**Compact air cylinder, ready to fit**

**Who needs it**
- We supply a builder of wafer-processing machines. They want a compact double-acting air cylinder that bolts straight between a machine frame and a guided carriage, also sold as a spare.
- Volume: 600 a year. Unit cost, bought parts included: €180 or less.

**Performance**
- Bore 50 mm, stroke 75 mm
- Theoretical push 982 N at 0.5 MPa, of which 687 N usable
- Air 0.05 to 1.0 MPa; cylinder proof pressure 1.5 MPa
- Stops a 7 kg guided load from 500 mm/s at either end

**Fit**
- Retracted, as installed, air fittings included: 205 × 75 × 110 mm. Mass up to 1.8 kg.
- Frame: four lugs 8 mm thick, ahead of the cylinder. Seen from the rod end, ports up, from the rod axis: M6 screws at (26, 9.5), (−9.5, 26), (−26, −9.5), (9.5, −26); 4 mm dowels at (14, −20), (−14, 20).
- Carriage: face parallel to the rod, 44 mm above its axis; four M6 threads, 18 mm apart along the stroke and 42 mm across.
- Cylinder alone must also fit machines using four M6 screws on a 50 mm square, a female M10 rod thread and R 1/4 fittings.
- Two 6 mm air tubes. Must work the customer's magnetic position switches, 4 mm round or dovetail-rail type.

**Behaviour**
- End-of-stroke knocks must not pass hard into the frame, yet full thrust may shift the cylinder by 0.5 mm at most.
- Slight misalignment of the carriage must not bind the rod.

**Environment**
- −10 to 60 °C, clean, oil-free air, no relubrication

## Design

**What the thrust does**

The bore fixes the forces. At 0.5 MPa the push is 0.5 × π/4 × 50² = 982 N. At 1 MPa it is 1,963 N, and with a 20 mm rod the pull is 1,649 N. Proof pressure makes 2,945 N. The moving load brings ½ × 7 × 0.5² = 0.88 J to each end, and the rod and its fittings add a little.

The carriage face lies 44 mm off the rod axis, so full push makes a moment of 1,963 × 0.044 = 86 N m. That moment shapes the front end more than the thrust does.

**One bore, closed at the back**

I consider a tube with a cover at each end, and a body bored blind from the front. A second cover needs its own seat, gasket and retention, which adds length and cost. The blind body needs one collar only, so I take it. Its 6063-T6 extrusion gives the 64 mm square section, the port ridge, the bolt holes and the switch grooves and rails in one pass. Milling those rails into 600 bodies a year would work against the €180 aim.

The body is 115.5 mm long. From the front, the collar ends at 15.5, the travel takes 75.5, the piston with its bumpers 19, and the rear wall with its recess 5.5. At proof pressure the 4.5 mm floor bends by about 0.75 × 1.5 × 25²/4.5² = 35 MPa. The wall round the collar's seat, 3 mm at its sides, carries 1.5 × 26/3 = 13 MPa.

A bolted front cover would compete with the M6 holes for the corners, so a DIN 472 ring holds the collar. The lip ahead of the ring is only 2 mm, because the front port lies right behind the groove. It bears 2,945/(π × 55 × 2) = 8.5 MPa in shear, about 9 with the ring's gap taken off, and about 12 in the hardest blow, which adds to the air's push. The port comes within 0.8 mm of the ring groove; the gasket sits behind the groove, so the ring itself stays dry.

The bore is honed, hard anodised and polished. Each port feeds the bore through a 3.5 mm passage. The front one ends at 15.95 mm. Even with a bumper pressed flat, the piston seal's groove comes no nearer than 17.1 mm, so in use the seal never crosses a hole. At 500 mm/s the air runs through it at 0.5 × 1,963/9.6 = 102 m/s, which is fast but below sonic.

**Rod and piston**

The rod is C45, ground and hard chromed. A 16 mm rod would leave 3 mm round the M10 thread before any flats are cut; 20 mm leaves 3.5 mm even at the 17 mm flats. An M8 screw clamps the 6061-T6 piston to the rod's shoulder and sees 1,649/36.6 = 45 MPa from the pull.

The piston carries a bought seal, a magnet and a split acetal wear ring, each in its own groove. The rod runs in a bought PTFE-lined bushing. At full stroke bushing and wear ring are only 18.4 mm apart, middle to middle, while the pin is 131 mm ahead of the bushing. A side force of 15 N on the pin therefore puts 15 × (131 + 18.4)/18.4 = 122 N on the bushing. I set 15 N as the limit: the carriage's guide has to carry the rest.

Air cushions would need adjusting screws and length for less than 1 J. I use two urethane rings of 80 Shore A, moulded with a bead that snaps into the piston. I estimate the blow at about 2 kN, much the same as the full push, so one set of sections serves both.

**Keeping 86 N m out of the rod**

A bracket fixed rigidly to the rod is the cheapest connection. At full stroke, though, it could throw 86,400/18.4 = 4.7 kN on the bushing if the carriage gave way. So the rod end gets a hinge: a knuckle with a 10 mm tongue, an 8 mm pin and a clevis bracket. The carriage's guide takes the moment.

The pin runs dry in two lined bushes, at 1,963/(2 × 3.5 × 8) = 35 MPa on their straight bores. It bends by about 165 MPa, and the linings want a hard surface to run on, so it is hardened 420. The knuckle is 303, turned with its stud in one piece.

The bracket's cheeks see 1,963 × 39/2,670 = 29 MPa overall, but the pad bends locally where they join it. There I estimate swings of ±125 MPa, which calls for 7075-T6. The fillet is R1 and no more, because the M6 heads begin where it ends.

**A mount that gives both ways**

Screwing the body straight to the frame passes the 2 kN blow on undamped. Four bonded rubber bobbins would soften it, but the push pulls each one apart with 491 N, which bonded rubber takes poorly over many cycles. I grip a thin web of the mount plate between two urethane pieces at each of four points instead, so that one piece is compressed whichever way the thrust acts. Steel sleeves set the squeeze at a tenth of the free length, whoever tightens the nuts. The urethane is 95 Shore A; I estimate 0.16 mm of shift at 1 MPa.

The isolators stand at the mirror images of the frame's M6 screws, so each arm of the cross-shaped plate holds one of each, 19 mm apart. The plate is 8.5 mm thick for the screws' thread and 2.5 mm at the webs. I estimate 135 MPa in the webs, so this plate is 7075-T6 too.

A steel adapter plate joins the isolators to the body. It is 2.5 mm thick, which would give an M6 bolt two and a half turns. Four bosses, milled in one with it, stand in the body's counterbores and give the bolts over 6 mm. A thicker plate would push everything forward, and the upright bracket clears the frame's screw heads by only 2 mm at rest, and by 0.3 with the bumper pressed flat and the mount giving way.

**Making 600 a year**

The collar, rod, piston, wear ring, pin, sleeves and domed washers are turned, and the bracket and mount plate milled. Isolators are turned from urethane rod, which saves a mould. The bumpers do get one: their soft grade and snap bead suit moulding. Seals, bushes, magnet, retaining rings, screws and elbows are bought.

**Air, assembly and service**

There is no cable. Two push-in elbows take the 6 mm tubes and point away from each other. They swivel, and in use the front one has to be turned to the side, since its tube would otherwise run toward the carriage.

The piston is built up on the rod, greased and slid in; the collar follows and the ring locks it. The elbows go in, and the cylinder is cycled and leak tested. The mount is stacked on its studs as a unit, then drawn on by four M6 × 110 bolts from the rear. Knuckle, bracket and pin come last. The frame's screws are driven with the bracket swung forward. For new seals, the bracket, knuckle, mount and the collar's ring come off.

**Check against the brief**

- Bore, stroke, 982 N push: met; travel is 75.5 mm.
- 687 N usable, and motion at 0.05 MPa: to be tested, since both hang on seal friction.
- Working at 1.0 MPa: to be tested. The adapter plate is the weak spot, with an estimated 310 MPa in its boss fillets, and about 320 in the blow, against a yield of 355. That stress swings with every stroke, so its fatigue has still to be worked out. The bracket's ±125 MPa, up to ±134 in the blow, also stands close to the roughly 136 it endures once anodised. So do the mount plate's webs, with an estimated 135 MPa against the same 136, and the blow, which comes on top of that figure, would take them past it. Before release all three need a finer stress calculation, and thicker sections where it leaves no margin.
- Proof at 1.5 MPa: to be tested; the sums above, at most 35 MPa in tension and 9 in shear, clear the body's floor, wall and lip, since 6063-T6 yields at about 160 and 90. It must be done with test fittings in place of the elbows, which are rated for 1 MPa, and with the rod free to reach its stops: a blocked rod would send 2,945 N through the adapter plate, which may yield.
- 7 kg at 500 mm/s: to be tested.
- Size: met, about 184 × 68 × 100 mm, inside 205 × 75 × 110.
- Mass: estimated at 1.45 kg, inside 1.8; to be weighed.
- Frame, carriage, M6 square, M10, R 1/4 and 6 mm tube: met. The mount plate's M6 and dowel holes lie at the brief's points, the pad's four holes 18 × 42 mm apart and 44 mm up, the body's on a 50 mm square; the rod is tapped M10, the ports Rp 1/4.
- Switches: both types fit. I estimate 11 mT in the round grooves but only 6 mT on the rails, where reed switches need 5; to be tested.
- Knocks and 0.5 mm shift: no metal path leads through the mount; shift estimated at 0.16 mm. Both to be tested.
- Misalignment: the pin frees one direction and the urethane gives a little in the others; to be tested against the 15 N limit.
- Temperature and greased-for-life running: to be tested.
- €180: not shown, as it's not costed; prices at 600 a year have to be gathered first. The extruded profile, the single cover, the turned isolators and the bought elbows serve it.

design.py (build123d, millimetres) builds the pieces and their assembly, and ends with product, the parts list, where each made piece names the folder of its shop programs. Its other words: bodies: what moves as one, the first standing still; joins: how the copies of a body hold; joints: a tree, each at 0 in the pose drawn; after: joints that move first; holds_by: the pair that keeps a setting, or hand, or load; flexible: thin and springy; stops: copies that meet at the end of a range; order: each copy with the way it comes from, and how far; show: about six seconds of the product at work; stands: false if it is held, hung or bolted down; mounted: what a wall, door or bench holds; part_of: the larger machine; in_place: wound, tied or threaded where it sits; yearly: how many are made in a year; spec: the ratings, loads, sizes and flows of such a product; drives: what moves each axis; tools: tool points with their payload. Part 1 of 2:

FILE: design.py
"""Compact double-acting air cylinder, 50 bore x 75 stroke, with an isolator mount and a clevis on its rod."""

from math import acos, atan2, cos, degrees, hypot, pi, radians, sin, sqrt, tan

from build123d import *


EDGE = 0.3  # broken edges
LEAD = 0.5  # lead-in chamfers

# Body: an extruded profile, bored blind. x runs from its front face to the rear, and the rod comes out toward -x.
BORE, STROKE = 50, 75
HONED_D = BORE + 0.045  # honed to Ra 0.2; the hard anodising closes it by 0.025, to the middle of 50 H8
TRAVEL = STROKE + 0.5  # from stop to stop: the middle of the stroke's tolerance, 0 to +1
BODY_L, BODY_W, BODY_CHAMFER = 40.5 + STROKE, 64, 3.2
LUG_W, SIDE_SINK, PROFILE_R = 11.7, 3, 0.4
RIDGE_W, RIDGE_FOOT, RIDGE_H = 19, 20, 7
RAIL_W, RAIL_MOUTH, RAIL_ROOT = 8.4, 4.4, 5.2
SWITCH_D, SWITCH_MOUTH, SWITCH_Y, SWITCH_DEPTH = 4.2, 2.5, 13, 2.8  # round grooves for 4 mm position switches, their inside
BOLT_PITCH, BOLT_HOLE, CBORE_D, CBORE_DEPTH, CBORE_MOUTH = 50, 6.6, 11, 8, 12.2  # for M6 cap screws, ISO 4762
SEAT_D, SEAT_DEPTH = 52, 10.5  # the collar's seat
SEAL_RAMP, MOUTH_L = 30, 1  # every step that a seal passes is a ramp; the one into the bore also stops the collar
# The lip is shorter than the standard's 4.5, as is usual on compact cylinders, since the front port lies right behind the groove.
# It bears 9 MPa of shear at proof pressure, and about 12 in the hardest blow at the stroke's end.
FRONT_LIP, RING_GROOVE_D, RING_GROOVE_W, RING_T = 2, 55, 2.15, 2  # retaining ring DIN 472 52 x 2
REAR_WALL, REAR_RECESS_D, REAR_RECESS = 4.5, 46, 1  # the closed end
RUNOUT_D, RUNOUT_L, RUNOUT_RAMP, RUNOUT_R = 50.6, 3.6, 1, 0.8  # the hone runs out in this undercut, behind the wear ring's track
PORT_D, PORT_PITCH, PORT_CORE, PORT_INSET = 13.157, 1.337, 11.45, 10.5
# The thread runs out free into an undercut, for which ISO 7-1 asks 6.7 of full thread. A fitting, which needs 9.7, has 10.5 of room.
PORT_THREAD, PORT_UNDERCUT_D, PORT_UNDERCUT_END, PORT_DEPTH, PORT_MOUTH = 6.9, 13.3, 10.5, 11, 13.8
PASSAGE_D, FRONT_PASSAGE_X, REAR_PASSAGE_X = 3.5, 14.2, 108.1  # clear of all seal tracks
PORT_X = (PORT_INSET, BODY_L - PORT_INSET)
RIDGE_TOP = BODY_W / 2 + RIDGE_H
FLOOR_X = BODY_L - REAR_RECESS - REAR_WALL
RUNOUT_X = FLOOR_X - RUNOUT_L
RAMP_RUN = 1 / 2 / tan(radians(SEAL_RAMP))  # length for each mm of diameter
MOUTH_D, RING_GROOVE_END = SEAT_D + MOUTH_L / RAMP_RUN, FRONT_LIP + RING_GROOVE_W

# O-ring glands: cord, depth, width
GASKET_CORD, GASKET_GLAND, GASKET_GROOVE_W = 2, 1.55, 2.7
ORING_CORD, ORING_GLAND, ORING_GROOVE_W = 1.5, 1.15, 2
GASKET_ID, SPIGOT_ORING_ID = 48.5, 13.5

# Collar, bushing and rod seal
COLLAR_X, COLLAR_PLAY, COLLAR_CONE_D = -2, 0.1, 50.4  # its boss stands out and centres the mount
BOSS_D, NOSE_D, COLLAR_MOUTH_D, COLLAR_LAND_D = 29.6, 46, 21, 20.4
ROD_SEAL_Z, ROD_GROOVE_D, ROD_GROOVE_W = 2, 26, 4.5  # for a pneumatic U-ring 20 x 26 x 4
ROD_SEAL_H, ROD_SEAL_HEEL, ROD_SEAL_LIP_Z, LIP_SQUEEZE, HEEL_PLAY, LIP_T = 4, 1.7, 3.5, 0.35, 0.2, 0.8
BUSHING_D, BUSHING_L, BUSHING_PRESS = 23, 10, 0.04  # wrapped bush ISO 3547 20 x 23 x 10, in a seat of H7
# The flange ends level with the ring's groove, so that the ring seats with its 0.15 of play.
FLANGE_Z = (RING_GROOVE_END - COLLAR_X, SEAT_DEPTH + COLLAR_PLAY * RAMP_RUN - COLLAR_X)
CONE_Z = SEAT_DEPTH + (SEAT_D - COLLAR_CONE_D) * RAMP_RUN - COLLAR_X
GASKET_Z = sum(FLANGE_Z) / 2

# Rod
ROD_D, ROD_PLAY, ROD_OUT = 20, 0.08, 8  # the chrome takes up half the play: f8
ROD_NOSE_D, ROD_NOSE_L, ROD_FLATS = 19, 6, 17
BUSHING_ID = ROD_D + 0.03  # as pressed in
ROD_TAP, ROD_TAP_CORE, ROD_TAP_DEPTH, ROD_DRILL_DEPTH = 10, 8.5, 16.5, 21  # M10, 15 of full thread
SPIGOT_D, SPIGOT_L, SPIGOT_PLAY, SPIGOT_ORING_Z = 16, 5, 0.04, 2.3
SCREW_D, SCREW_L, SCREW_CORE, SCREW_TAP_DEPTH, SCREW_DRILL_DEPTH = 8, 20, 6.8, 17, 21  # M8

# Piston and what it carries: from the front the seal, the magnet and the wear ring, each in a groove of its own
PISTON_D, PISTON_L, PISTON_RAMP_L, GROOVE_EDGE = 49.4, 16, 0.8, 0.2
BUMPER_D, BUMPER_ID, BUMPER_T, BUMPER_RECESS = 34, 26, 3, 1.5  # narrow and of 80 Shore A, so that it spares bracket and mount the blow
BEAD_D, BEAD_T, BEAD_GROOVE_D, BEAD_GROOVE_W = 35, 0.7, 35.3, 0.85  # the bumper snaps in by this bead
BUMPER_VENT_W, BUMPER_VENT_DEPTH = 3, 0.7
SOCKET_DEPTH, SCREW_HOLE, SCREW_HEAD_D, SCREW_SINK = 5.3, 8.5, 17.92, 0.2  # countersink for ISO 10642 M8
SEAL_Z, SEAL_GROOVE_D, SEAL_GROOVE_W = 3.1, 42, 3  # for a compact pneumatic piston seal 50 x 42 x 2.5
SEAL_ID, SEAL_OD, SEAL_W, SEAL_VENT_W, SEAL_VENT_DEPTH = 41.7, 50.7, 2.5, 1.5, 0.3
# The magnet gives 11 mT in the round grooves and 6 mT in a switch on the rails; reed switches need 5, solid-state ones 3.
MAGNET_Z, MAGNET_ID, MAGNET_OD, MAGNET_W, MAGNET_GROOVE_W = 7.2, 40, 49, 3, 3.2
WEAR_Z, WEAR_GROOVE_D, WEAR_GROOVE_W = 11.9, 47, 4.2
WEAR_OD, WEAR_W, WEAR_GAP = 49.9, 4, 2
PISTON_GROOVES = ((SEAL_GROOVE_D, SEAL_Z, SEAL_GROOVE_W), (MAGNET_ID, MAGNET_Z, MAGNET_GROOVE_W), (WEAR_GROOVE_D, WEAR_Z, WEAR_GROOVE_W))
BUMPER_PROUD = BUMPER_T - BUMPER_RECESS
BEAD_GROOVE_Z = (BUMPER_RECESS - BEAD_GROOVE_W / 2, PISTON_L - BUMPER_RECESS + BEAD_GROOVE_W / 2)
PISTON_X = FLOOR_X - BUMPER_PROUD - PISTON_L
COLLAR_L = PISTON_X - BUMPER_PROUD - TRAVEL - COLLAR_X
ROD_L = ROD_OUT + PISTON_X + BUMPER_RECESS  # to the shoulder

# Isolator mount
PLATE_W = 68
ADAPTER_HOLE, MOUNT_HOLE = 30, 33
ADAPTER_T, ADAPTER_CORNER, ADAPTER_CORNER_R = 2.5, 7.5, 15
# The tie bolts screw into four bosses, which are one with the adapter plate and stand in the body's counterbores.
# They end short of the floors, so that each bolt clamps the plate to the body's face, with 2.5 kN or more against 0.5 of thrust.
BOLT_BOSS_D, BOLT_BOSS_H, BOLT_BOSS_R, BOLT_BOSS_CORE = 10, 6, 1, 5  # tapped M6 through
STUD_D, STUD_L = 4, 25  # self-clinching M4 studs, hardened for plate up to 92 HRB, their seats
MOUNT_T, WEB_T, ARM_W, ARM_CHAMFER, ARM_ROOT_R = 8.5, 2.5, 36, 3, 7
ISOLATOR_OUT, ISOLATOR_SIDE, POCKET_R = 26, 9.5, 9.5
# The webs bend by 135 MPa at 1 MPa of air, and by half of that as rated; 7075-T6 endures 160.
POCKET_FILLET, POCKET_SPLAY = 2, 15  # the floor's fillet, and the slant at which the wall runs out through the arm's flank
# The host's frame meets the front face with four lugs, up to 8 thick, between the isolators. Two dowels put the rod in line with its guide.
# Its screws are driven with the bracket swung forward; upright, the bracket clears their heads by 2.
HOST_TAP, HOST_TAP_CORE = 6, 5  # M6, for screws that go in 8
DOWEL_D, DOWEL_OUT, DOWEL_SIDE = 4, 20, -14  # H7, for ISO 2338 4 m6
ISOLATOR_D, ISOLATOR_L, ISOLATOR_RING_T, RUBBER_R = 16, 10, 4, 0.5  # free lengths
NECK_D, SLEEVE_D, SLEEVE_ID, SLEEVE_PLAY = 9.5, 7, 4.2, 0.1
# Urethane of 95 Shore A: each pair is preloaded by 800 N and stays tight to a pull of 4200 N on the rod.
# At 1 MPa of air the body gives 0.16 mm, and no piece is squeezed by more than 13%.
RUBBER_SQUEEZE = 0.1  # of the free lengths, set by the sleeve
DOME_T, DOME_RIM, DOME_TOP_D, DOME_R, DOME_HOLE = 3, 1, 9.5, 8, 4.3
WAVE_T = 0.5
TIE_BOLT_D, TIE_BOLT_L, LOCK_WASHER_T = 6, 110, 1.6  # from the rear into the adapter plate
SLEEVE_L = (ISOLATOR_L + ISOLATOR_RING_T) * (1 - RUBBER_SQUEEZE) + WEB_T
MOUNT_X = -(ADAPTER_T + ISOLATOR_L * (1 - RUBBER_SQUEEZE) + WEB_T)
DOME_X = -(ADAPTER_T + SLEEVE_L)

# Knuckle, pin and bracket
KNUCKLE_D, SHANK_L, TONGUE_T, KNUCKLE_REACH = 30, 13, 10, 37
KNUCKLE_STUD_L, RELIEF_D, RELIEF_W = 14, 7.8, 2.5  # M10
EYE_D, EYE_PRESS, EYE_BUSH_L, EYE_FLANGE_D, EYE_FLANGE_T = 10, 0.04, 4.5, 15, 1  # flanged wrapped bushes ISO 3547 8 x 10 x 5.5
EYE_BEND_R = 1  # the bend under a bush's flange, at its largest; the eye is countersunk as deep, so that the flange lies flat
PIN_D, PIN_L, PIN_PLAY, CENTRE_D, CENTRE_CONE, CENTRE_DEPTH = 8, 35, 0.05, 2, 3.4, 4
CLIP_GROOVE_D, CLIP_GROOVE_W, CLIP_T, CLIP_PLAY = 7.6, 0.9, 0.8, 0.1  # retaining ring DIN 471 8 x 0.8
PAD_W, PAD_L, PAD_T, PAD_R, PAD_H = 30, 56, 5, 2.5, 44
PAD_HOLE, PAD_PITCH = 6.6, (18, 42)  # for four M6 screws, whose heads clear the cheeks and their fillets
FORK_W, FORK_TIP, FORK_CHAMFER = 30, 8, 7.5
FORK_ROOT_R = 1  # the fillet under the pad, where the cheeks hand the thrust's moment to the screws
FORK_GAP = TONGUE_T + 2 * EYE_FLANGE_T + 0.2  # with play beside the bushes' flanges
PIN_X = -(ROD_OUT + KNUCKLE_REACH)
CLIP_Z = FORK_W / 2 + CLIP_PLAY
CLIP_GROOVE_Z = CLIP_Z + CLIP_T - CLIP_GROOVE_W / 2

# Push-in elbow, R 1/4 (ISO 7-1) for 6 mm tube. Heights are from the ridge, lengths from the port's axis.
ELBOW_ENGAGED = 8  # 6 by hand and a turn and a half with the spanner
HEX_AF, HEX_Z, ELBOW_H = 14, (5.5, 11), 21.5
LEG_D, LEG_TOP, BEND_D, BEND_R, RIB_T = 10, 17.6, 7.6, 5, 1.6
SOCKET_D, SOCKET_X, GUIDE_END, BUTTON_D, BUTTON_X = 10.4, (4.6, 13.4), 15, 9.6, (16.6, 18.2)
TUBE_D, AIR_D, SWIVEL_D, SWIVEL_TOP, SWIVEL_RING_Z, CARTRIDGE_D = 6, 4, 7.4, 17.2, 15.5, 8.6
TUBE_STOP, TUBE_SEAL_X, BACK_RING_X, CLAW_X, GUIDE_X, RELEASE_D = 4.8, 6, 8, 9.2, 10.6, 7.2
ELBOW_PLAY, TUBE_SEAL_SQUEEZE, CLAW_T, BARB, BARB_L = 0.1, 0.3, 0.2, 0.4, 1.5
SWIVEL_CORD, SWIVEL_GLAND, SWIVEL_GROOVE_W, STUD_BORE = 1, 0.75, 1.4, 8
TUBE_HOLE = TUBE_D + ELBOW_PLAY

AXIS_Z = PLATE_W / 2


def lean_onto(behind, up):
    """The bracket's angle from upright at which its cheek meets a corner that lies behind and above the pin."""
    return degrees(acos(PAD_W / 2 / hypot(behind, up)) - atan2(up, behind))


LEAN = lean_onto(-PIN_X - STUD_L, ISOLATOR_OUT + STUD_D / 2 - LEAD)  # retracted, it rests on the tip of the upper stud
SWING = lean_onto(KNUCKLE_REACH - SHANK_L, sqrt(KNUCKLE_D**2 - FORK_GAP**2) / 2)  # with the rod out, it goes on to the knuckle's shoulder


def half_section(*corners):
    """Half of a round piece, from corners (diameter, z), to revolve about Z."""
    with BuildSketch(Plane.XZ) as half:
        with BuildLine():
            Polyline([(d / 2, z) for d, z in corners], close=True)
        make_face()
    return half.sketch


def band(inner, outer, z, width):
    """The section of a groove or a plain ring whose middle is at z."""
    return half_section((inner, z - width / 2), (outer, z - width / 2), (outer, z + width / 2), (inner, z + width / 2))


def blind_hole(d, depth, mouth, point, z=0, way=1):
    """The section of a drilled hole with a countersunk mouth, entering at z."""
    tip = depth + d / 2 / tan(radians(point / 2))
    return half_section(*[(a, z + way * b) for a, b in ((0, 0), (mouth, 0), (d, (mouth - d) / 2), (d, depth), (0, tip))])


def rims(part, d, *heights):
    """The round edges of diameter d at these heights."""
    return [e for e in part.edges().filter_by(GeomType.CIRCLE) if abs(2 * e.radius - d) < 1e-3 and any(abs(e.arc_center.Z - z) < 1e-3 for z in heights)]


def pinwheel(out, side):
    """Four places, one in each arm of the mount."""
    return [(out, side), (-side, out), (-out, -side), (side, -out)]


def body_profile():
    """The extrusion's section."""
    half = BODY_W / 2
    sunk, lug = half - SIDE_SINK, half - LUG_W
    flank = [(sunk, RAIL_ROOT / 2), (half, RAIL_MOUTH / 2), (half, RAIL_W / 2), (sunk, RAIL_W / 2), (sunk, lug - SIDE_SINK), (half, lug), (half, half - BODY_CHAMFER)]
    right = [(b, -a) for a, b in flank] + [(a, -b) for a, b in flank[::-1]] + flank + [(half - BODY_CHAMFER, half), (RIDGE_FOOT / 2, half), (RIDGE_W / 2, RIDGE_TOP)]
    with BuildSketch() as profile:
        Polygon(right + [(-a, b) for a, b in right[::-1]], align=None)
        with Locations((-SWITCH_Y, half - SWITCH_DEPTH), (SWITCH_Y, half - SWITCH_DEPTH)):
            Circle(SWITCH_D / 2, mode=Mode.SUBTRACT)
            Rectangle(SWITCH_MOUTH, SWITCH_DEPTH, align=(Align.CENTER, Align.MIN), mode=Mode.SUBTRACT)
        fillet([v for v in profile.vertices() if abs(abs(v.X) - SWITCH_Y) > SWITCH_D / 2 or abs(v.Y) > half - EDGE], PROFILE_R)
        with GridLocations(BOLT_PITCH, BOLT_PITCH, 2, 2):
            Circle(BOLT_HOLE / 2, mode=Mode.SUBTRACT)
    return profile.sketch


# The body's bore from the front, and the undercut at its end: (diameter, x)
BORE_LINE = [(MOUTH_D, 0), (SEAT_D, MOUTH_L), (SEAT_D, SEAT_DEPTH), (HONED_D, SEAT_DEPTH + (SEAT_D - HONED_D) * RAMP_RUN)]
RUNOUT_LINE = [(HONED_D, RUNOUT_X), (RUNOUT_D, RUNOUT_X + RUNOUT_RAMP), (RUNOUT_D, FLOOR_X)]


def make_body():
    with BuildPart() as body:
        extrude(Plane.YZ * body_profile(), BODY_L)
        with BuildSketch() as bore:
            Polygon([(0, 0), *[(x, d / 2) for d, x in BORE_LINE + RUNOUT_LINE], (FLOOR_X, 0)][::-1], align=None)
            fillet(bore.vertices().group_by(Axis.X)[-1].sort_by(Axis.Y)[-1], RUNOUT_R)
            with Locations((FRONT_LIP, 0)):
                Rectangle(RING_GROOVE_W, RING_GROOVE_D / 2, align=Align.MIN)
            Polygon((RING_GROOVE_END, SEAT_D / 2), (RING_GROOVE_END + MOUTH_L, SEAT_D / 2), (RING_GROOVE_END, MOUTH_D / 2), align=None)
        revolve(axis=Axis.X, mode=Mode.SUBTRACT)
        with Locations(Plane.YZ.offset(BODY_L)):
            Hole(REAR_RECESS_D / 2, REAR_RECESS)
        with Locations(Plane.YZ.offset(BODY_L), Plane.ZY), GridLocations(BOLT_PITCH, BOLT_PITCH, 2, 2):
            CounterSinkHole(CBORE_D / 2, CBORE_MOUTH / 2, CBORE_DEPTH, 90)
        with Locations([(x, 0, RIDGE_TOP) for x in PORT_X]):
            CounterSinkHole(PORT_D / 2, PORT_MOUTH / 2, PORT_THREAD, 90)
            Hole(PORT_CORE / 2, PORT_DEPTH)
        with Locations([(x, 0, RIDGE_TOP - PORT_THREAD) for x in PORT_X]):
            Cylinder(PORT_UNDERCUT_D / 2, PORT_UNDERCUT_END - PORT_THREAD, align=(Align.CENTER, Align.CENTER, Align.MAX), mode=Mode.SUBTRACT)
        with Locations((FRONT_PASSAGE_X, 0, RIDGE_TOP - PORT_DEPTH), (REAR_PASSAGE_X, 0, RIDGE_TOP - PORT_DEPTH)):
            Cylinder(PASSAGE_D / 2, RIDGE_H, align=(Align.CENTER, Align.CENTER, Align.MAX), mode=Mode.SUBTRACT)
    return body.part


def make_collar():
    d, (front, rear), seat = SEAT_D - COLLAR_PLAY, FLANGE_Z, COLLAR_L - BUSHING_L
    with BuildPart() as collar:
        revolve(half_section((COLLAR_LAND_D, 0), (BOSS_D, 0), (BOSS_D, front), (d, front), (d, rear), (COLLAR_CONE_D, CONE_Z), (NOSE_D, CONE_Z), (NOSE_D, COLLAR_L), (COLLAR_LAND_D, COLLAR_L)))
        revolve(band(SEAT_D - 2 * GASKET_GLAND, SEAT_D, GASKET_Z, GASKET_GROOVE_W), mode=Mode.SUBTRACT)
        Hole(COLLAR_MOUTH_D / 2, ROD_SEAL_Z)
        revolve(band(ROD_D, ROD_GROOVE_D, ROD_SEAL_Z + ROD_GROOVE_W / 2, ROD_GROOVE_W), mode=Mode.SUBTRACT)
        revolve(band(ROD_D, BUSHING_D, seat + BUSHING_L / 2, BUSHING_L), mode=Mode.SUBTRACT)
        chamfer(rims(collar, BOSS_D, 0) + rims(collar, NOSE_D, COLLAR_L), LEAD)
        chamfer(rims(collar, d, front) + rims(collar, BUSHING_D, COLLAR_L) + rims(collar, COLLAR_MOUTH_D, 0), EDGE)
    return collar.part


def make_rod():
    d, spigot, end = ROD_D - ROD_PLAY, SPIGOT_D - SPIGOT_PLAY, ROD_L + SPIGOT_L
    ramp = (d - ROD_NOSE_D) * RAMP_RUN
    with BuildPart() as rod:
        revolve(half_section((0, 0), (ROD_NOSE_D, 0), (ROD_NOSE_D, ROD_NOSE_L), (d, ROD_NOSE_L + ramp), (d, ROD_L), (spigot, ROD_L), (spigot, end), (0, end)))
        chamfer(rims(rod, ROD_NOSE_D, 0) + rims(rod, spigot, end), LEAD)
        revolve(band(SPIGOT_D - 2 * ORING_GLAND, SPIGOT_D, ROD_L + SPIGOT_ORING_Z, ORING_GROOVE_W), mode=Mode.SUBTRACT)
        revolve(blind_hole(ROD_TAP_CORE, ROD_DRILL_DEPTH, ROD_TAP + 2 * EDGE, 140), mode=Mode.SUBTRACT)
        Hole(ROD_TAP / 2, ROD_TAP_DEPTH)
        revolve(blind_hole(SCREW_CORE, SCREW_DRILL_DEPTH, SCREW_D + 2 * EDGE, 140, end, -1), mode=Mode.SUBTRACT)
        with Locations((0, 0, end)):
            Hole(SCREW_D / 2, SCREW_TAP_DEPTH)
        with BuildSketch():
            Circle(ROD_D / 2)
            Rectangle(ROD_D, ROD_FLATS, mode=Mode.SUBTRACT)
        extrude(amount=ROD_NOSE_L, mode=Mode.SUBTRACT)
    return rod.part


def make_piston():
    with BuildPart() as piston:
        with BuildSketch():
            Circle(PISTON_D / 2)
        extrude(amount=PISTON_L)
        with Locations((0, 0, 0), (0, 0, PISTON_L)):
            Hole(BUMPER_D / 2, BUMPER_RECESS)
        for z in BEAD_GROOVE_Z:
            revolve(band(BUMPER_ID, BEAD_GROOVE_D, z, BEAD_GROOVE_W), mode=Mode.SUBTRACT)
        revolve(band(0, SPIGOT_D, BUMPER_RECESS + SOCKET_DEPTH / 2, SOCKET_DEPTH), mode=Mode.SUBTRACT)
        with Locations((0, 0, PISTON_L - BUMPER_RECESS)):
            CounterSinkHole(SCREW_HOLE / 2, SCREW_HEAD_D / 2 + SCREW_SINK, PISTON_L, 90)
        for root, z, width in PISTON_GROOVES:
            revolve(band(root, BORE, z, width), mode=Mode.SUBTRACT)
            chamfer(rims(piston, PISTON_D, z - width / 2, z + width / 2), GROOVE_EDGE)
        revolve(half_section((PISTON_D - PISTON_RAMP_L / RAMP_RUN, 0), (PISTON_D, 0), (PISTON_D, PISTON_RAMP_L)), mode=Mode.SUBTRACT)  # the seal goes on over this ramp
        chamfer(rims(piston, PISTON_D, PISTON_L) + rims(piston, SPIGOT_D, BUMPER_RECESS), LEAD)
        chamfer(rims(piston, BUMPER_D, 0, PISTON_L), EDGE)
    return piston.part


def make_wear_ring():
    with BuildPart() as ring:
        with BuildSketch():
            Circle(WEAR_OD / 2)
            Circle(WEAR_GROOVE_D / 2, mode=Mode.SUBTRACT)
            Rectangle(WEAR_OD, WEAR_GAP, align=(Align.MAX, Align.CENTER), mode=Mode.SUBTRACT)
        extrude(amount=WEAR_W / 2, both=True)
    return ring.part


def make_bumper():
    """Its vents let the air reach the middle of the piston at the end of the stroke."""
    with BuildPart() as bumper:
        revolve(band(BUMPER_ID, BUMPER_D, BUMPER_T / 2, BUMPER_T))
        revolve(band(BUMPER_ID, BEAD_D, BEAD_T / 2, BEAD_T))
        chamfer(rims(bumper, BEAD_D, 0), EDGE)
        with Locations((0, 0, BUMPER_T)), PolarLocations((BUMPER_ID + BUMPER_D) / 4, 4, 45):
            Box(BUMPER_D - BUMPER_ID, BUMPER_VENT_W, 2 * BUMPER_VENT_DEPTH, mode=Mode.SUBTRACT)
    return bumper.part


def adapter_outline():
    half = PLATE_W / 2
    flat = half - ADAPTER_CORNER
    with BuildSketch() as outline:
        with BuildLine():
            for start, end in zip(pinwheel(half, -flat), pinwheel(half, flat)):
                Line(start, end)
            for start, end in zip(pinwheel(half, flat), pinwheel(flat, half)):
                RadiusArc(start, end, ADAPTER_CORNER_R)
        make_face()
    return outline.sketch


def make_adapter_plate():
    top = ADAPTER_T + BOLT_BOSS_H
    with BuildPart() as plate:
        extrude(adapter_outline(), ADAPTER_T, dir=(0, 0, 1))
        with BuildSketch(Plane.XY.offset(ADAPTER_T)), GridLocations(BOLT_PITCH, BOLT_PITCH, 2, 2):
            Circle(BOLT_BOSS_D / 2)
        extrude(amount=BOLT_BOSS_H)
        fillet(rims(plate, BOLT_BOSS_D, ADAPTER_T), BOLT_BOSS_R)
        chamfer(rims(plate, BOLT_BOSS_D, top), LEAD)
        Hole(ADAPTER_HOLE / 2)
        with Locations((0, 0, top)), GridLocations(BOLT_PITCH, BOLT_PITCH, 2, 2):
            CounterSinkHole(TIE_BOLT_D / 2, TIE_BOLT_D / 2 + EDGE, top, 90)
        with Locations(pinwheel(ISOLATOR_OUT, ISOLATOR_SIDE)):
            Hole(STUD_D / 2)
    return plate.part


def mount_outline():
    with BuildSketch() as cross:
        Rectangle(PLATE_W, ARM_W)
        Rectangle(ARM_W, PLATE_W)
        chamfer([v for v in cross.vertices() if max(abs(v.X), abs(v.Y)) > ARM_W / 2 + 1], ARM_CHAMFER)
        fillet([v for v in cross.vertices() if max(abs(v.X), abs(v.Y)) < ARM_W / 2 + 1], ARM_ROOT_R)
    return cross.sketch


def pocket_wall():
    """An isolator's pocket, from outside the arm's flank to outside its tip; the wall is round between the second point and the third."""
    splay, run = radians(POCKET_SPLAY), 2 * POCKET_R
    x, y = ISOLATOR_OUT - POCKET_R * cos(splay), ISOLATOR_SIDE + POCKET_R * sin(splay)
    return (x + run * sin(splay), y + run * cos(splay)), (x, y), (ISOLATOR_OUT, ISOLATOR_SIDE - POCKET_R), (ISOLATOR_OUT + run, ISOLATOR_SIDE - POCKET_R)


DOWELS = pinwheel(DOWEL_OUT, DOWEL_SIDE)[::2]


def make_mount_plate():
    flank, start, end, tip = pocket_wall()
    with BuildPart() as pocket:
        with BuildSketch(Plane.XY.offset(WEB_T)):
            with BuildLine():
                Polyline(end, tip, (tip[0], flank[1]), flank, start)
                RadiusArc(start, end, -POCKET_R)
            make_face()
        extrude(amount=MOUNT_T, dir=(0, 0, 1))
        fillet(pocket.edges().group_by(Axis.Z)[0], POCKET_FILLET)
    with BuildPart() as plate:
        extrude(mount_outline(), MOUNT_T)
        with PolarLocations(0, 4):
            add(pocket.part, mode=Mode.SUBTRACT)
        Hole(MOUNT_HOLE / 2)
        with Locations([(x, y, WEB_T) for x, y in pinwheel(ISOLATOR_OUT, ISOLATOR_SIDE)]):
            CounterSinkHole(NECK_D / 2, NECK_D / 2 + EDGE, MOUNT_T, 90)
        with Locations(Plane.YX), Locations(pinwheel(ISOLATOR_OUT, ISOLATOR_SIDE)):
            CounterSinkHole(HOST_TAP / 2, HOST_TAP / 2 + EDGE, MOUNT_T, 90)
        with Locations([Location(place, (180, 0, 0)) for place in DOWELS]):
            CounterSinkHole(DOWEL_D / 2, DOWEL_D / 2 + EDGE, MOUNT_T, 90)
    return plate.part


def make_isolator():
    """Drawn at its free length, like its ring."""
    with BuildPart() as isolator:
        revolve(half_section((SLEEVE_D, 0), (ISOLATOR_D, 0), (ISOLATOR_D, ISOLATOR_L), (NECK_D, ISOLATOR_L), (NECK_D, ISOLATOR_L + WEB_T), (SLEEVE_D, ISOLATOR_L + WEB_T)))
        fillet(rims(isolator, ISOLATOR_D, 0, ISOLATOR_L) + rims(isolator, NECK_D, ISOLATOR_L + WEB_T), RUBBER_R)
    return isolator.part


def make_isolator_ring():
    """Drawn at its free length: the nut squeezes it until the domed washer meets the sleeve."""
    with BuildPart() as ring:
        with BuildSketch():
            Circle(ISOLATOR_D / 2)
            Circle(SLEEVE_D / 2, mode=Mode.SUBTRACT)
        extrude(amount=ISOLATOR_RING_T)
    return ring.part


def make_sleeve():
    d = SLEEVE_D - SLEEVE_PLAY
    with BuildPart() as sleeve:
        revolve(band(SLEEVE_ID, d, SLEEVE_L / 2, SLEEVE_L))
        chamfer(rims(sleeve, d, 0, SLEEVE_L), EDGE)
    return sleeve.part


def make_domed_washer():
    with BuildPart() as washer:
        with BuildSketch(Plane.XZ):
            with BuildLine():
                Polyline((DOME_TOP_D / 2, DOME_T), (DOME_HOLE / 2, DOME_T), (DOME_HOLE / 2, 0), (ISOLATOR_D / 2, 0), (ISOLATOR_D / 2, DOME_RIM))
                RadiusArc((DOME_TOP_D / 2, DOME_T), (ISOLATOR_D / 2, DOME_RIM), DOME_R)
            make_face()
        revolve()
    return washer.part


def make_knuckle():
    """A turned blank with a ball end, milled to a tongue."""
    r = KNUCKLE_D / 2
    with BuildPart() as knuckle:
        with BuildSketch(Plane.XZ):
            with BuildLine():
                Polyline((0, KNUCKLE_REACH + r), (0, -KNUCKLE_STUD_L), (ROD_TAP / 2, -KNUCKLE_STUD_L), (ROD_TAP / 2, 0), (r, 0), (r, KNUCKLE_REACH))
                RadiusArc((0, KNUCKLE_REACH + r), (r, KNUCKLE_REACH), r)
            make_face()
        revolve()
        chamfer(rims(knuckle, KNUCKLE_D, 0), LEAD)
        chamfer(rims(knuckle, ROD_TAP, -KNUCKLE_STUD_L), 2 * LEAD)
        revolve(band(RELIEF_D, ROD_TAP + 1, -RELIEF_W / 2, RELIEF_W), mode=Mode.SUBTRACT)
        with BuildSketch(Plane.XY.offset(SHANK_L)):
            Rectangle(2 * KNUCKLE_D, 2 * KNUCKLE_D)
            Rectangle(2 * KNUCKLE_D, TONGUE_T, mode=Mode.SUBTRACT)
        extrude(amount=KNUCKLE_REACH + r, mode=Mode.SUBTRACT)
        with Locations([Location((0, -way * TONGUE_T / 2, KNUCKLE_REACH), (way * 90, 0, 0)) for way in (1, -1)]):
            CounterSinkHole(EYE_D / 2, EYE_D / 2 + EYE_BEND_R, TONGUE_T, 90)
    return knuckle.part


def make_bracket():
    """A clevis: its origin is on the pin, and its pad is up."""
    with BuildPart() as bracket:
        with BuildSketch(Plane.XZ) as cheek:
            with Locations((0, -FORK_TIP)):
                Rectangle(PAD_W, FORK_TIP + PAD_H - PAD_T, align=(Align.CENTER, Align.MIN))
            chamfer(cheek.vertices().group_by(Axis.Y)[0], FORK_CHAMFER)
        extrude(amount=FORK_W / 2, both=True)
        with BuildSketch(Plane.YZ):  # the slot; its mouth has a lead-in
            wall = [(FORK_GAP / 2 + LEAD, -FORK_TIP), (FORK_GAP / 2, LEAD - FORK_TIP), (FORK_GAP / 2, PAD_H)]
            Polygon(wall + [(-y, z) for y, z in wall[::-1]], align=None)
        extrude(amount=PAD_W, both=True, mode=Mode.SUBTRACT)
        with BuildSketch(Plane.XY.offset(PAD_H)):
            RectangleRounded(PAD_W, PAD_L, PAD_R)
            with GridLocations(*PAD_PITCH, 2, 2):
                Circle(PAD_HOLE / 2, mode=Mode.SUBTRACT)
        extrude(amount=-PAD_T)
        fillet([e for e in bracket.edges().filter_by(Axis.X).group_by(Axis.Z)[-2] if abs(abs(e.center().Y) - FORK_W / 2) < 1e-3], FORK_ROOT_R)
        with Locations(Plane.XZ.offset(FORK_W / 2)):
            CounterSinkHole(PIN_D / 2, PIN_D / 2 + EDGE, FORK_W, 90)
    return bracket.part


def make_pin():
    d, end = PIN_D - PIN_PLAY, PIN_L / 2
    with BuildPart() as pin:
        Cylinder(d / 2, PIN_L)
        chamfer(rims(pin, d, -end, end), EDGE)
        for way in (1, -1):
            revolve(band(CLIP_GROOVE_D, PIN_D, way * CLIP_GROOVE_Z, CLIP_GROOVE_W), mode=Mode.SUBTRACT)
            revolve(blind_hole(CENTRE_D, CENTRE_DEPTH, CENTRE_CONE, 118, way * end, -way), mode=Mode.SUBTRACT)
    return pin.part


# Bought pieces


def make_bushing():
    """Steel-backed, with a lining of PTFE on porous bronze; drawn without its butt joint"""
    d = BUSHING_D + BUSHING_PRESS
    with BuildPart() as bushing:
        revolve(band(BUSHING_ID, d, BUSHING_L / 2, BUSHING_L))
        chamfer(rims(bushing, d, 0, BUSHING_L) + rims(bushing, BUSHING_ID, 0, BUSHING_L), EDGE)
    return bushing.part


def make_rod_seal():
    """A U-ring, drawn free: its lips face the pressure and press on rod and groove."""
    middle = (ROD_D + ROD_GROOVE_D) / 2
    heel, lip = (ROD_GROOVE_D - ROD_D) / 2 - 2 * HEEL_PLAY, (ROD_GROOVE_D - ROD_D) / 2 + 2 * LIP_SQUEEZE
    flank = [(heel, 0), (heel, ROD_SEAL_HEEL), (lip, ROD_SEAL_LIP_Z), (lip - 2 * LIP_T, ROD_SEAL_H), (LIP_T, ROD_SEAL_HEEL)]
    with BuildPart() as seal:
        revolve(half_section(*[(middle + d, z) for d, z in flank], *[(middle - d, z) for d, z in flank[::-1]]))
    return seal.part


def make_piston_seal():
    """A figure-eight ring, drawn free. The vents in its flanks let air under it from either side."""
    with BuildPart() as seal:
        with BuildSketch(Plane.XZ) as eight:
            with Locations(((SEAL_ID + SEAL_W) / 2, 0), ((SEAL_OD - SEAL_W) / 2, 0)):
                Circle(SEAL_W / 2)
            fillet([v for v in eight.vertices() if abs(v.Y) > EDGE], RUBBER_R)
        revolve()
        with Locations((0, 0, SEAL_W / 2), (0, 0, -SEAL_W / 2)), PolarLocations((SEAL_ID + SEAL_OD) / 4, 4, 45):
            Box(SEAL_OD - SEAL_ID, SEAL_VENT_W, 2 * SEAL_VENT_DEPTH, mode=Mode.SUBTRACT)
    return seal.part


def make_knuckle_bush():
    """Lined like the rod's bushing, on the flange too; it runs dry."""
    d = EYE_D + EYE_PRESS
    with BuildPart() as bush:
        revolve(half_section((PIN_D, -EYE_BUSH_L), (d, -EYE_BUSH_L), (d, 0), (EYE_FLANGE_D, 0), (EYE_FLANGE_D, EYE_FLANGE_T), (PIN_D, EYE_FLANGE_T)))
        fillet(rims(bush, d, 0), EYE_BEND_R)
        fillet(rims(bush, PIN_D, EYE_FLANGE_T), EYE_BEND_R + EYE_FLANGE_T)
        chamfer(rims(bush, d, -EYE_BUSH_L) + rims(bush, EYE_FLANGE_D, EYE_FLANGE_T), EDGE)
    return bush.part


def make_retaining_ring():
    """DIN 472 52 x 2, as it sits in its groove; free, it is 56.2 across."""
    back, tips, lug, eye, gap = 4.7, 2.7, 6.7, 2.5, 15
    with BuildPart() as ring:
        with BuildSketch():
            Circle(RING_GROOVE_D / 2)
            with Locations(((back - tips) / 2, 0)):
                Circle((RING_GROOVE_D - back - tips) / 2, mode=Mode.SUBTRACT)
            with PolarLocations(SEAT_D / 2 - lug / 2 + EDGE, 2, -gap, 2 * gap, endpoint=True):
                RectangleRounded(lug, lug, eye)
                Circle(eye / 2, mode=Mode.SUBTRACT)
            Polygon((0, 0), (SEAT_D, -SEAT_D * tan(radians(gap - 5))), (SEAT_D, SEAT_D * tan(radians(gap - 5))), align=None, mode=Mode.SUBTRACT)
        extrude(amount=RING_T)
    return ring.part


def make_pin_ring():
    """DIN 471 8 x 0.8, with its lugs toward +Y."""
    back, tips, lug, eye, gap = 1.5, 0.7, 3.2, 1.2, 0.8
    with BuildPart() as ring:
        with BuildSketch():
            with Locations((0, (tips - back) / 2)):
                Circle((CLIP_GROOVE_D + back + tips) / 2)
            with PolarLocations((CLIP_GROOVE_D + lug) / 2 - EDGE, 2, 67, 46, endpoint=True):
                RectangleRounded(lug + EDGE, lug - EDGE, eye)
                Circle(eye / 2, mode=Mode.SUBTRACT)
            Circle(CLIP_GROOVE_D / 2, mode=Mode.SUBTRACT)
            Rectangle(gap, PIN_D, align=(Align.CENTER, Align.MIN), mode=Mode.SUBTRACT)
        extrude(amount=CLIP_T)
    return ring.part


def make_o_ring(bore, cord):
    with BuildPart() as ring:
        Torus((bore + cord) / 2, cord / 2)
    return ring.part


def make_washer(bore, outside, thickness):
    with BuildPart() as washer:
        revolve(band(bore, outside, thickness / 2, thickness))
    return washer.part


def make_magnet():
    """A split rubber-bonded ring, which hugs the root of its groove. Its poles are its two flat faces."""
    with BuildPart() as magnet:
        revolve(band(MAGNET_ID, MAGNET_OD, 0, MAGNET_W), revolution_arc=358)
    return magnet.part


def make_piston_screw():
    """ISO 10642 M8 x 20."""
    with BuildPart() as screw:
        revolve(half_section((0, 0), (SCREW_HEAD_D, 0), (SCREW_D, (SCREW_D - SCREW_HEAD_D) / 2), (SCREW_D, -SCREW_L), (0, -SCREW_L)))
        chamfer(rims(screw, SCREW_D, -SCREW_L), 0.8)
        with BuildSketch():
            RegularPolygon(5 / 2, 6, major_radius=False)
        extrude(amount=-3.5, mode=Mode.SUBTRACT)
    return screw.part


def make_tie_bolt():
    """ISO 4762 M6 x 110."""
    d, head, key = TIE_BOLT_D, 10, 5
    with BuildPart() as bolt:
        revolve(half_section((0, d), (head, d), (head, 0), (d, 0), (d, -TIE_BOLT_L), (0, -TIE_BOLT_L)))
        chamfer(rims(bolt, d, -TIE_BOLT_L) + rims(bolt, head, d), LEAD)
        with BuildSketch(Plane.XY.offset(d)):
            RegularPolygon(key / 2, 6, major_radius=False)
        extrude(amount=-3.3, mode=Mode.SUBTRACT)
    return bolt.part


def make_stud():
    with BuildPart() as stud:
        revolve(band(0, STUD_D, STUD_L / 2, STUD_L))
        chamfer(rims(stud, STUD_D, STUD_L), LEAD)
    return stud.part


def hexagon_envelope(flats, z0, z1):
    """The section that chamfers a hexagon's corners at 30 degrees."""
    corners = flats * 2 / sqrt(3) + 0.1
    drop = (corners - flats) / 2 * tan(radians(30))
    return half_section((0, z0), (flats - 0.1, z0), (corners, z0 + drop), (corners, z1 - drop), (flats - 0.1, z1), (0, z1))


def make_nut():
    """ISO 4032 M4."""
    flats, height = 7, 3.2
    with BuildPart() as nut:
        with BuildSketch():
            RegularPolygon(flats / 2, 6, major_radius=False)
            Circle(STUD_D / 2, mode=Mode.SUBTRACT)
        extrude(amount=height)
        revolve(hexagon_envelope(flats, 0, height), mode=Mode.INTERSECT)
    return nut.part


def make_elbow_stud():
    foot, top = HEX_Z
    with BuildPart() as stud:
        with BuildSketch(Plane.XY.offset(foot)):
            RegularPolygon(HEX_AF / 2, 6, major_radius=False, rotation=30)
        extrude(amount=top - foot)
        revolve(hexagon_envelope(HEX_AF, foot, top), mode=Mode.INTERSECT)
        revolve(half_section((0, -ELBOW_ENGAGED), (PORT_D, -ELBOW_ENGAGED), (PORT_D, foot - 1), (PORT_CORE, foot - 1), (PORT_CORE, foot), (0, foot)))
        chamfer(rims(stud, PORT_D, -ELBOW_ENGAGED), 2 * LEAD)
        revolve(half_section((0, top), (SWIVEL_D, top), (SWIVEL_D, top + BARB_L), (SWIVEL_D + 2 * BARB, top + BARB_L), (SWIVEL_D, top + 2 * BARB_L), (SWIVEL_D, SWIVEL_TOP), (0, SWIVEL_TOP)))
        revolve(band(SWIVEL_D - 2 * SWIVEL_GLAND, LEG_D, SWIVEL_RING_Z, SWIVEL_GROOVE_W), mode=Mode.SUBTRACT)
        Hole(AIR_D / 2)
        revolve(blind_hole(STUD_BORE, ELBOW_ENGAGED + foot, STUD_BORE + 2 * LEAD, 118, -ELBOW_ENGAGED), mode=Mode.SUBTRACT)
    return stud.part


def make_elbow_body():
    top, (start, end), r, bore = HEX_Z[1], SOCKET_X, BEND_D / 2, SWIVEL_D + ELBOW_PLAY
    foot, catch, floor = top + ELBOW_PLAY, top + BARB_L - ELBOW_PLAY / 2, SWIVEL_TOP + ELBOW_PLAY
    with BuildPart() as elbow:
        revolve(half_section((0, foot), (LEG_D, foot), (LEG_D, LEG_TOP), (BEND_D, LEG_TOP + 1.2), (BEND_D, ELBOW_H), (0, ELBOW_H)))
        with BuildSketch(Plane.XZ):
            with BuildLine():
                Polyline((0, ELBOW_H + r), (start - 1.4, ELBOW_H + r), (start, ELBOW_H + SOCKET_D / 2), (end, ELBOW_H + SOCKET_D / 2), (end, ELBOW_H), (-r, ELBOW_H))
                RadiusArc((-r, ELBOW_H), (0, ELBOW_H + r), r)
            make_face()
        revolve(axis=Axis((0, 0, ELBOW_H), (1, 0, 0)))
        with BuildSketch(Plane.XZ) as rib:  # a rib round the bend and a gusset inside it
            left, up, gusset = 0.1 - LEG_D / 2, ELBOW_H + BEND_R, LEG_D / 2 + 2
            Polygon((left, LEG_TOP - 1), (LEG_D / 2 - 1, LEG_TOP - 4), (gusset + 1, LEG_TOP - 0.5), (gusset + 1, up), (left, up), align=None)
            fillet([v for v in rib.vertices() if v.X < 0 and v.Y > ELBOW_H], BEND_R)
        extrude(amount=RIB_T / 2, both=True)
        revolve(half_section((0, top), (bore, top), (bore, catch), (bore + 2 * BARB, catch), (bore, foot + 2 * BARB_L), (bore, floor), (AIR_D, floor), (AIR_D, ELBOW_H), (0, ELBOW_H)), mode=Mode.SUBTRACT)
        with BuildSketch(Plane.XZ):
            with BuildLine():
                steps = [(0, AIR_D), (TUBE_STOP, AIR_D), (TUBE_STOP, TUBE_HOLE), (TUBE_SEAL_X, TUBE_HOLE), (TUBE_SEAL_X, CARTRIDGE_D), (end, CARTRIDGE_D), (end, 0), (-AIR_D / 2, 0)]
                Polyline([(x, ELBOW_H + d / 2) for x, d in steps])
                RadiusArc((-AIR_D / 2, ELBOW_H), (0, ELBOW_H + AIR_D / 2), AIR_D / 2)
            make_face()
        revolve(axis=Axis((0, 0, ELBOW_H), (1, 0, 0)), mode=Mode.SUBTRACT)
    return elbow.part


def make_tube_seal():
    """Drawn free: socket and back ring squeeze it, and its lip closes on the tube."""
    outside, end = CARTRIDGE_D + 2 * TUBE_SEAL_SQUEEZE, BACK_RING_X + TUBE_SEAL_SQUEEZE
    with BuildPart() as seal:
        revolve(half_section((TUBE_D - 2 * TUBE_SEAL_SQUEEZE, TUBE_SEAL_X), (outside, TUBE_SEAL_X), (outside, end), (TUBE_HOLE, end)))
    return seal.part


def make_back_ring():
    with BuildPart() as ring:
        revolve(half_section((TUBE_HOLE, BACK_RING_X), (CARTRIDGE_D, BACK_RING_X), (CARTRIDGE_D, GUIDE_X - CLAW_T), (CARTRIDGE_D - 0.6, GUIDE_X - CLAW_T), (TUBE_HOLE, CLAW_X - 0.7)))
    return ring.part


def make_claw():
    rim = CARTRIDGE_D - 1
    with BuildPart() as claw:
        revolve(half_section((TUBE_D - 0.3, CLAW_X), (rim, GUIDE_X - CLAW_T), (CARTRIDGE_D, GUIDE_X - CLAW_T), (CARTRIDGE_D, GUIDE_X), (rim - 0.1, GUIDE_X), (TUBE_D - 0.3, CLAW_X + 0.25)))
        with Locations((0, 0, CLAW_X)), PolarLocations(TUBE_D / 2, 8):
            Box(1.2, 0.4, 3, mode=Mode.SUBTRACT)
    return claw.part


def make_guide_collar():
    end, inside = SOCKET_X[1], RELEASE_D + ELBOW_PLAY
    with BuildPart() as guide:
        revolve(half_section((inside + 2 * BARB, GUIDE_X), (CARTRIDGE_D, GUIDE_X), (CARTRIDGE_D, end), (SOCKET_D - 0.2, end), (SOCKET_D - 0.2, GUIDE_END), (inside, GUIDE_END), (inside, GUIDE_X + BARB_L), (inside + 2 * BARB, GUIDE_X + BARB_L)))
        fillet(rims(guide, SOCKET_D - 0.2, GUIDE_END), EDGE)
    return guide.part


def make_release_sleeve():
    (under, top), inside = BUTTON_X, TUBE_HOLE
    with BuildPart() as sleeve:
        revolve(half_section((inside, GUIDE_X - 0.3), (RELEASE_D + 2 * BARB, GUIDE_X + BARB_L), (RELEASE_D, GUIDE_X + BARB_L), (RELEASE_D, under), (BUTTON_D, under), (BUTTON_D, top), (inside, top)))
        fillet(rims(sleeve, BUTTON_D, top), LEAD)
        chamfer(rims(sleeve, inside, top), EDGE)
    return sleeve.part


def rearward(x, y=0, z=0):
    """A place on, or beside, the bore's axis, with the piece's z toward the rear."""
    return Location((x, y, AXIS_Z + z), (0, 90, 0))


def forward(x, y=0, z=0):
    """The same, with the piece's z toward the rod end."""
    return Location((x, y, AXIS_Z + z), (0, -90, 0))

ISOLATORS = pinwheel(-ISOLATOR_SIDE, ISOLATOR_OUT)  # (y, z), the upper one first
BOLTS = pinwheel(BOLT_PITCH / 2, BOLT_PITCH / 2)
PORT_Z = AXIS_Z + RIDGE_TOP
PORTS = [Location((x, 0, PORT_Z), (0, 0, turn)) for x, turn in zip(PORT_X, (180, 0))]
SOCKETS = [port * Location((0, 0, ELBOW_H), (0, 90, 0)) for port in PORTS]
PIVOT = Location((PIN_X, 0, AXIS_Z))
PIN_ENDS = [PIVOT * Rot(90, 0, 0), PIVOT * Rot(-90, 0, 180)]
PAD = PIVOT * Rot(0, LEAN, 0) * Pos(0, 0, PAD_H)

if __name__ == "__main__":
    bumper, bush, pin_ring = make_bumper(), make_knuckle_bush(), make_pin_ring()
    isolator, isolator_ring, sleeve, dome = make_isolator(), make_isolator_ring(), make_sleeve(), make_domed_washer()
    stud, nut, wave_washer = make_stud(), make_nut(), make_washer(4.3, 9, WAVE_T)
    tie_bolt, lock_washer = make_tie_bolt(), make_washer(6.1, 9.9, LOCK_WASHER_T)
    elbow_stud, elbow_body, swivel_ring = make_elbow_stud(), make_elbow_body(), make_o_ring(SWIVEL_D - SWIVEL_GLAND - SWIVEL_CORD, SWIVEL_CORD)
    tube_seal, back_ring, claw, guide, release = make_tube_seal(), make_back_ring(), make_claw(), make_guide_collar(), make_release_sleeve()
    assembly = Compound(children=[
        Location((0, 0, AXIS_Z)) * make_body(),  # Body-1
        rearward(COLLAR_X) * make_collar(),  # Collar-1
        rearward(COLLAR_X + COLLAR_L - BUSHING_L) * make_bushing(),  # Bushing-1
        rearward(COLLAR_X + ROD_SEAL_Z) * make_rod_seal(),  # Rod seal-1
        rearward(COLLAR_X + GASKET_Z) * make_o_ring(GASKET_ID, GASKET_CORD),  # Tube gasket-1
        rearward(FRONT_LIP) * make_retaining_ring(),  # Retaining ring-1
        rearward(-ROD_OUT) * make_rod(),  # Rod-1
        rearward(ROD_L - ROD_OUT + SPIGOT_ORING_Z) * make_o_ring(SPIGOT_ORING_ID, ORING_CORD),  # Spigot O-ring-1
        rearward(PISTON_X) * make_piston(),  # Piston-1
        rearward(PISTON_X + PISTON_L - BUMPER_RECESS - SCREW_SINK) * make_piston_screw(),  # Piston screw-1
        rearward(PISTON_X + SEAL_Z) * make_piston_seal(),  # Piston seal-1
        rearward(PISTON_X + MAGNET_Z) * make_magnet(),  # Magnet-1
        rearward(PISTON_X + WEAR_Z) * Rot(0, 0, 90) * make_wear_ring(),  # Wear ring-1
        forward(PISTON_X + BUMPER_RECESS) * bumper,  # Bumper-1
        rearward(PISTON_X + PISTON_L - BUMPER_RECESS) * bumper,  # Bumper-2
        *[port * Rot(0, 0, turn) * elbow_stud for port, turn in zip(PORTS, (0, 15))],  # Elbow stud
        *[port * Pos(0, 0, SWIVEL_RING_Z) * swivel_ring for port in PORTS],  # Swivel O-ring
        *[port * elbow_body for port in PORTS],  # Elbow body
        *[socket * tube_seal for socket in SOCKETS],  # Tube seal
        *[socket * back_ring for socket in SOCKETS],  # Back ring
        *[socket * claw for socket in SOCKETS],  # Claw
        *[socket * guide for socket in SOCKETS],  # Guide collar
        *[socket * release for socket in SOCKETS],  # Release sleeve
        rearward(-ADAPTER_T) * make_adapter_plate(),  # Adapter plate-1
        *[rearward(BODY_L - CBORE_DEPTH, y, z) * lock_washer for y, z in BOLTS],  # Lock washer
        *[rearward(BODY_L - CBORE_DEPTH + LOCK_WASHER_T, y, z) * tie_bolt for y, z in BOLTS],  # Tie bolt
        *[forward(0, y, z) * stud for y, z in ISOLATORS],  # Stud
        *[forward(-ADAPTER_T, y, z) * sleeve for y, z in ISOLATORS],  # Sleeve
        *[forward(MOUNT_X + WEB_T + ISOLATOR_L, y, z) * isolator for y, z in ISOLATORS],  # Isolator
        rearward(MOUNT_X) * make_mount_plate(),  # Mount plate-1
        *[forward(MOUNT_X, y, z) * isolator_ring for y, z in ISOLATORS],  # Isolator ring
        *[forward(DOME_X, y, z) * dome for y, z in ISOLATORS],  # Domed washer
        *[forward(DOME_X - DOME_T, y, z) * wave_washer for y, z in ISOLATORS],  # Wave washer
        *[forward(DOME_X - DOME_T - WAVE_T, y, z) * nut for y, z in ISOLATORS],  # Nut
        forward(-ROD_OUT) * make_knuckle(),  # Knuckle-1
        *[end * Pos(0, 0, TONGUE_T / 2) * bush for end in PIN_ENDS],  # Knuckle bush
        PIVOT * Rot(0, LEAN, 0) * make_bracket(),  # Bracket-1
        PIN_ENDS[0] * make_pin(),  # Pin-1
        *[end * Pos(0, 0, CLIP_Z) * Rot(0, 0, -LEAN * way) * pin_ring for end, way in zip(PIN_ENDS, (1, -1))],  # Pin ring
    ])


def copies(name, count=4):
    return [f"{name}-{n + 1}" for n in range(count)]


def thread(male, d, pitch, start, end):
    return {"male": male, "d": d, "pitch": pitch, "from": start, "to": end}


ELBOW = "push-in swivel elbow R1/4 for 6 mm tube, 1 MPa"
SWIVELLING = ["Elbow body", "Tube seal", "Back ring", "Claw", "Guide collar", "Release sleeve"]
FRONT, REAR, UP, NEAR, FAR = [-1, 0, 0], [1, 0, 0], [0, 0, 1], [0, -1, 0], [0, 1, 0]
RATED_MPA, PEAK_MPA, PROOF_MPA = 0.5, 1.0, 1.5
PUSH = round(RATED_MPA * pi * BORE**2 / 4)  # 982 N; the pull is 825 N
PEAK_PUSH, PEAK_PULL = round(PEAK_MPA * pi * BORE**2 / 4), round(PEAK_MPA * pi * (BORE**2 - ROD_D**2) / 4)

product = {
    "name": "Compact air cylinder 50 x 75 with isolator mount and clevis",
    "yearly": 600,  # for one builder's wafer-processing machines and their spares
    "pieces": {
        "Body": {"folder": "body", "material": "aluminium 6063-T6", "finish": "#bdb9a8 anodised aluminium",
                 "threads": [thread(False, PORT_D, PORT_PITCH, [x, 0, RIDGE_TOP], [x, 0, RIDGE_TOP - PORT_THREAD]) for x in PORT_X]},
        "Collar": {"folder": "collar", "material": "aluminium 6061-T6", "finish": "anodised aluminium"},
        "Rod": {"folder": "rod", "material": "steel C45", "finish": "chrome",
                "threads": [thread(False, ROD_TAP, 1.5, [0, 0, 0], [0, 0, ROD_TAP_DEPTH]), thread(False, SCREW_D, 1.25, [0, 0, ROD_L + SPIGOT_L], [0, 0, ROD_L + SPIGOT_L - SCREW_TAP_DEPTH])]},
        "Piston": {"folder": "piston", "material": "aluminium 6061-T6", "finish": "anodised aluminium"},
        "Wear ring": {"folder": "wear_ring", "material": "acetal (POM)", "finish": "white plastic", "flexible": True},
        "Bumper": {"folder": "bumper", "material": "TPU", "finish": "#d8b04a plastic"},  # 80 Shore A
        "Adapter plate": {"folder": "adapter_plate", "material": "structural steel S355", "finish": "zinc steel",  # plated before its studs are clinched
                          "threads": [thread(False, TIE_BOLT_D, 1, [x, y, ADAPTER_T + BOLT_BOSS_H], [x, y, 0]) for x, y in BOLTS]},
        "Mount plate": {"folder": "mount_plate", "material": "aluminium 7075-T6", "finish": "#c6c4b8 anodised aluminium"},
        "Isolator": {"folder": "isolator", "material": "TPU", "finish": "#1c68c8 rubber"},  # 95 Shore A, as is its ring
        "Isolator ring": {"folder": "isolator_ring", "material": "TPU", "finish": "#1c68c8 rubber"},
        "Sleeve": {"folder": "sleeve", "material": "stainless steel 303", "finish": "stainless steel"},
        "Domed washer": {"folder": "domed_washer", "material": "stainless steel 303", "finish": "stainless steel"},
        "Knuckle": {"folder": "knuckle", "material": "stainless steel 303", "finish": "stainless steel",
                    "threads": [thread(True, ROD_TAP, 1.5, [0, 0, -RELIEF_W], [0, 0, -KNUCKLE_STUD_L])]},
        "Bracket": {"folder": "bracket", "material": "aluminium 7075-T6", "finish": "#7d776c anodised aluminium"},
        "Pin": {"folder": "pin", "material": "stainless steel 420", "finish": "stainless steel"},
        "Rod seal": {"bought": f"pneumatic rod seal, U-ring {ROD_D} x {ROD_GROOVE_D} x {ROD_SEAL_H}, NBR", "material": "rubber NBR", "finish": "black rubber", "grams": 0.8},
        "Piston seal": {"bought": f"double-acting compact pneumatic piston seal {BORE} x {SEAL_GROOVE_D} x {SEAL_W}, NBR", "material": "rubber NBR", "finish": "black rubber", "grams": 1.7},
        "Bushing": {"bought": f"PTFE-lined wrapped plain bush ISO 3547 {ROD_D} x {BUSHING_D} x {BUSHING_L}", "material": "steel DC01", "finish": "bronze", "grams": 7.5},
        "Knuckle bush": {"bought": f"PTFE-lined wrapped flanged bush ISO 3547 {PIN_D} x {EYE_D} x {EYE_BUSH_L + EYE_FLANGE_T}", "material": "steel DC01", "finish": "bronze", "grams": 1.8},
        "Tube gasket": {"bought": f"ORING {GASKET_ID}x{GASKET_CORD}", "material": "rubber NBR"},
        "Spigot O-ring": {"bought": f"ORING {SPIGOT_ORING_ID}x{ORING_CORD}", "material": "rubber NBR"},
        "Retaining ring": {"bought": "internal retaining ring (circlip) DIN 472 52 x 2", "material": "spring steel", "finish": "blackened steel", "grams": 8, "flexible": True},
        "Pin ring": {"bought": "external retaining ring (circlip) DIN 471 8 x 0.8", "material": "stainless spring steel 301", "finish": "stainless steel", "grams": 0.2, "flexible": True},
        "Magnet": {"bought": f"split piston magnet ring {MAGNET_OD} x {MAGNET_ID} x {MAGNET_W}, rubber-bonded NdFeB, Br 0.55 T, magnetised axially", "material": "rubber NBR", "finish": "#3a3230 rubber", "grams": 9},
        "Piston screw": {"bought": f"ISO10642 M{SCREW_D}x{SCREW_L}"},
        "Tie bolt": {"bought": f"ISO4762 M{TIE_BOLT_D}x{TIE_BOLT_L}"},
        "Lock washer": {"bought": "spring lock washer DIN 7980 M6", "material": "spring steel", "finish": "zinc steel", "grams": 0.6},  # drawn flat and without its split
        "Stud": {"bought": f"STUD M{STUD_D}x{STUD_L}"},
        "Wave washer": {"bought": f"DIN137 M{STUD_D}"},
        "Nut": {"bought": f"ISO4032 M{STUD_D}"},
        "Elbow stud": {"bought": ELBOW, "material": "brass C360", "finish": "nickel", "grams": 14,
                       "threads": [thread(True, PORT_D, PORT_PITCH, [0, 0, HEX_Z[0] - 1], [0, 0, -ELBOW_ENGAGED])]},
        "Swivel O-ring": {"bought": ELBOW, "material": "rubber NBR", "finish": "black rubber", "grams": 0.02},
        "Elbow body": {"bought": ELBOW, "material": "PBT-GF30", "finish": "black plastic", "grams": 1.3},
        "Tube seal": {"bought": ELBOW, "material": "rubber NBR", "finish": "black rubber", "grams": 0.1},
        "Back ring": {"bought": ELBOW, "material": "acetal (POM)", "finish": "white plastic", "grams": 0.1},
        "Claw": {"bought": ELBOW, "material": "stainless spring steel 301", "finish": "stainless steel", "grams": 0.04},
        "Guide collar": {"bought": ELBOW, "material": "brass C360", "finish": "nickel", "grams": 0.8},
        "Release sleeve": {"bought": ELBOW, "material": "acetal (POM)", "finish": "black plastic", "grams": 0.2},
    },
    "bodies": {
        "frame": ["Body-1"],
        "piston rings": ["Wear ring-1", "Piston seal-1"],
        "rod": ["Rod-1", "Spigot O-ring-1", "Piston-1", "Piston screw-1", "Magnet-1", *copies("Bumper", 2), "Knuckle-1", *copies("Knuckle bush", 2)],
        "clevis": ["Bracket-1", "Pin-1", *copies("Pin ring", 2)],
        "front elbow": [f"{name}-1" for name in SWIVELLING],
        "rear elbow": [f"{name}-2" for name in SWIVELLING],
    },
    "joins": [
        ["Bushing-1", "Collar-1", "press"],
        *[[name, "Piston-1", "snap"] for name in copies("Bumper", 2)],
        *[[name, "Knuckle-1", "press"] for name in copies("Knuckle bush", 2)],
        *[[f"Guide collar-{n}", f"Elbow body-{n}", "press"] for n in (1, 2)],
        *[[name, "Adapter plate-1", "press"] for name in copies("Stud")],  # clinched, and pulled against flush heads that aren't drawn
        # Piston screw (15 N m), knuckle (15 N m), tie bolts (3 N m) and nuts (1.7 N m) also have thread locker, and the elbows thread sealant
    ],
    "joints": [
        {"name": "stroke", "type": "slide", "on": "frame", "moves": "piston rings", "at": [PISTON_X + WEAR_Z, 0, AXIS_Z], "axis": FRONT, "range": [0, TRAVEL]},
        {"name": "spin", "type": "hinge", "on": "piston rings", "moves": "rod", "at": [PISTON_X + WEAR_Z, 0, AXIS_Z], "axis": FRONT, "after": {"stroke": 10}, "holds_by": ["Piston seal-1", "Piston-1"]},
        {"name": "pivot", "type": "hinge", "on": "rod", "moves": "clevis", "at": [PIN_X, 0, AXIS_Z], "axis": NEAR, "range": [LEAN - SWING, 180 + LEAN + SWING], "after": {"stroke": 20}, "holds_by": "load"},
        *[{"name": f"{end} swivel", "type": "hinge", "on": "frame", "moves": f"{end} elbow", "at": [x, 0, PORT_Z + SWIVEL_RING_Z], "axis": UP, "holds_by": [f"Swivel O-ring-{n}", f"Elbow body-{n}"]}
          for n, (end, x) in enumerate(zip(("front", "rear"), PORT_X), 1)],
    ],
    "stops": [
        {"joint": "stroke", "at": 0, "between": ["Bumper-2", "Body-1"]},
        {"joint": "stroke", "at": TRAVEL, "between": ["Bumper-1", "Collar-1"]},
        {"joint": "pivot", "at": LEAN - SWING, "between": ["Bracket-1", "Knuckle-1"]},
        {"joint": "pivot", "at": 180 + LEAN + SWING, "between": ["Bracket-1", "Knuckle-1"]},
    ],
    # Supply: air at 0.05 to 1 MPa from the host's five-port valve, which also dumps it at a stop. Rear elbow: out. Front elbow: in.
    # The air needs no oil: the cylinder is greased for life with 3 g of lithium-soap grease, NLGI 2, at the steps named in the order.
    # There is no electric part; the piston's magnet works switches that the host may clip into the rails and grooves.
    "drives": [{"joint": "stroke", "by": ["Body-1", "Piston seal-1"], "rated": PUSH, "peak": PEAK_PUSH, "speed": 500, "brake": False}],
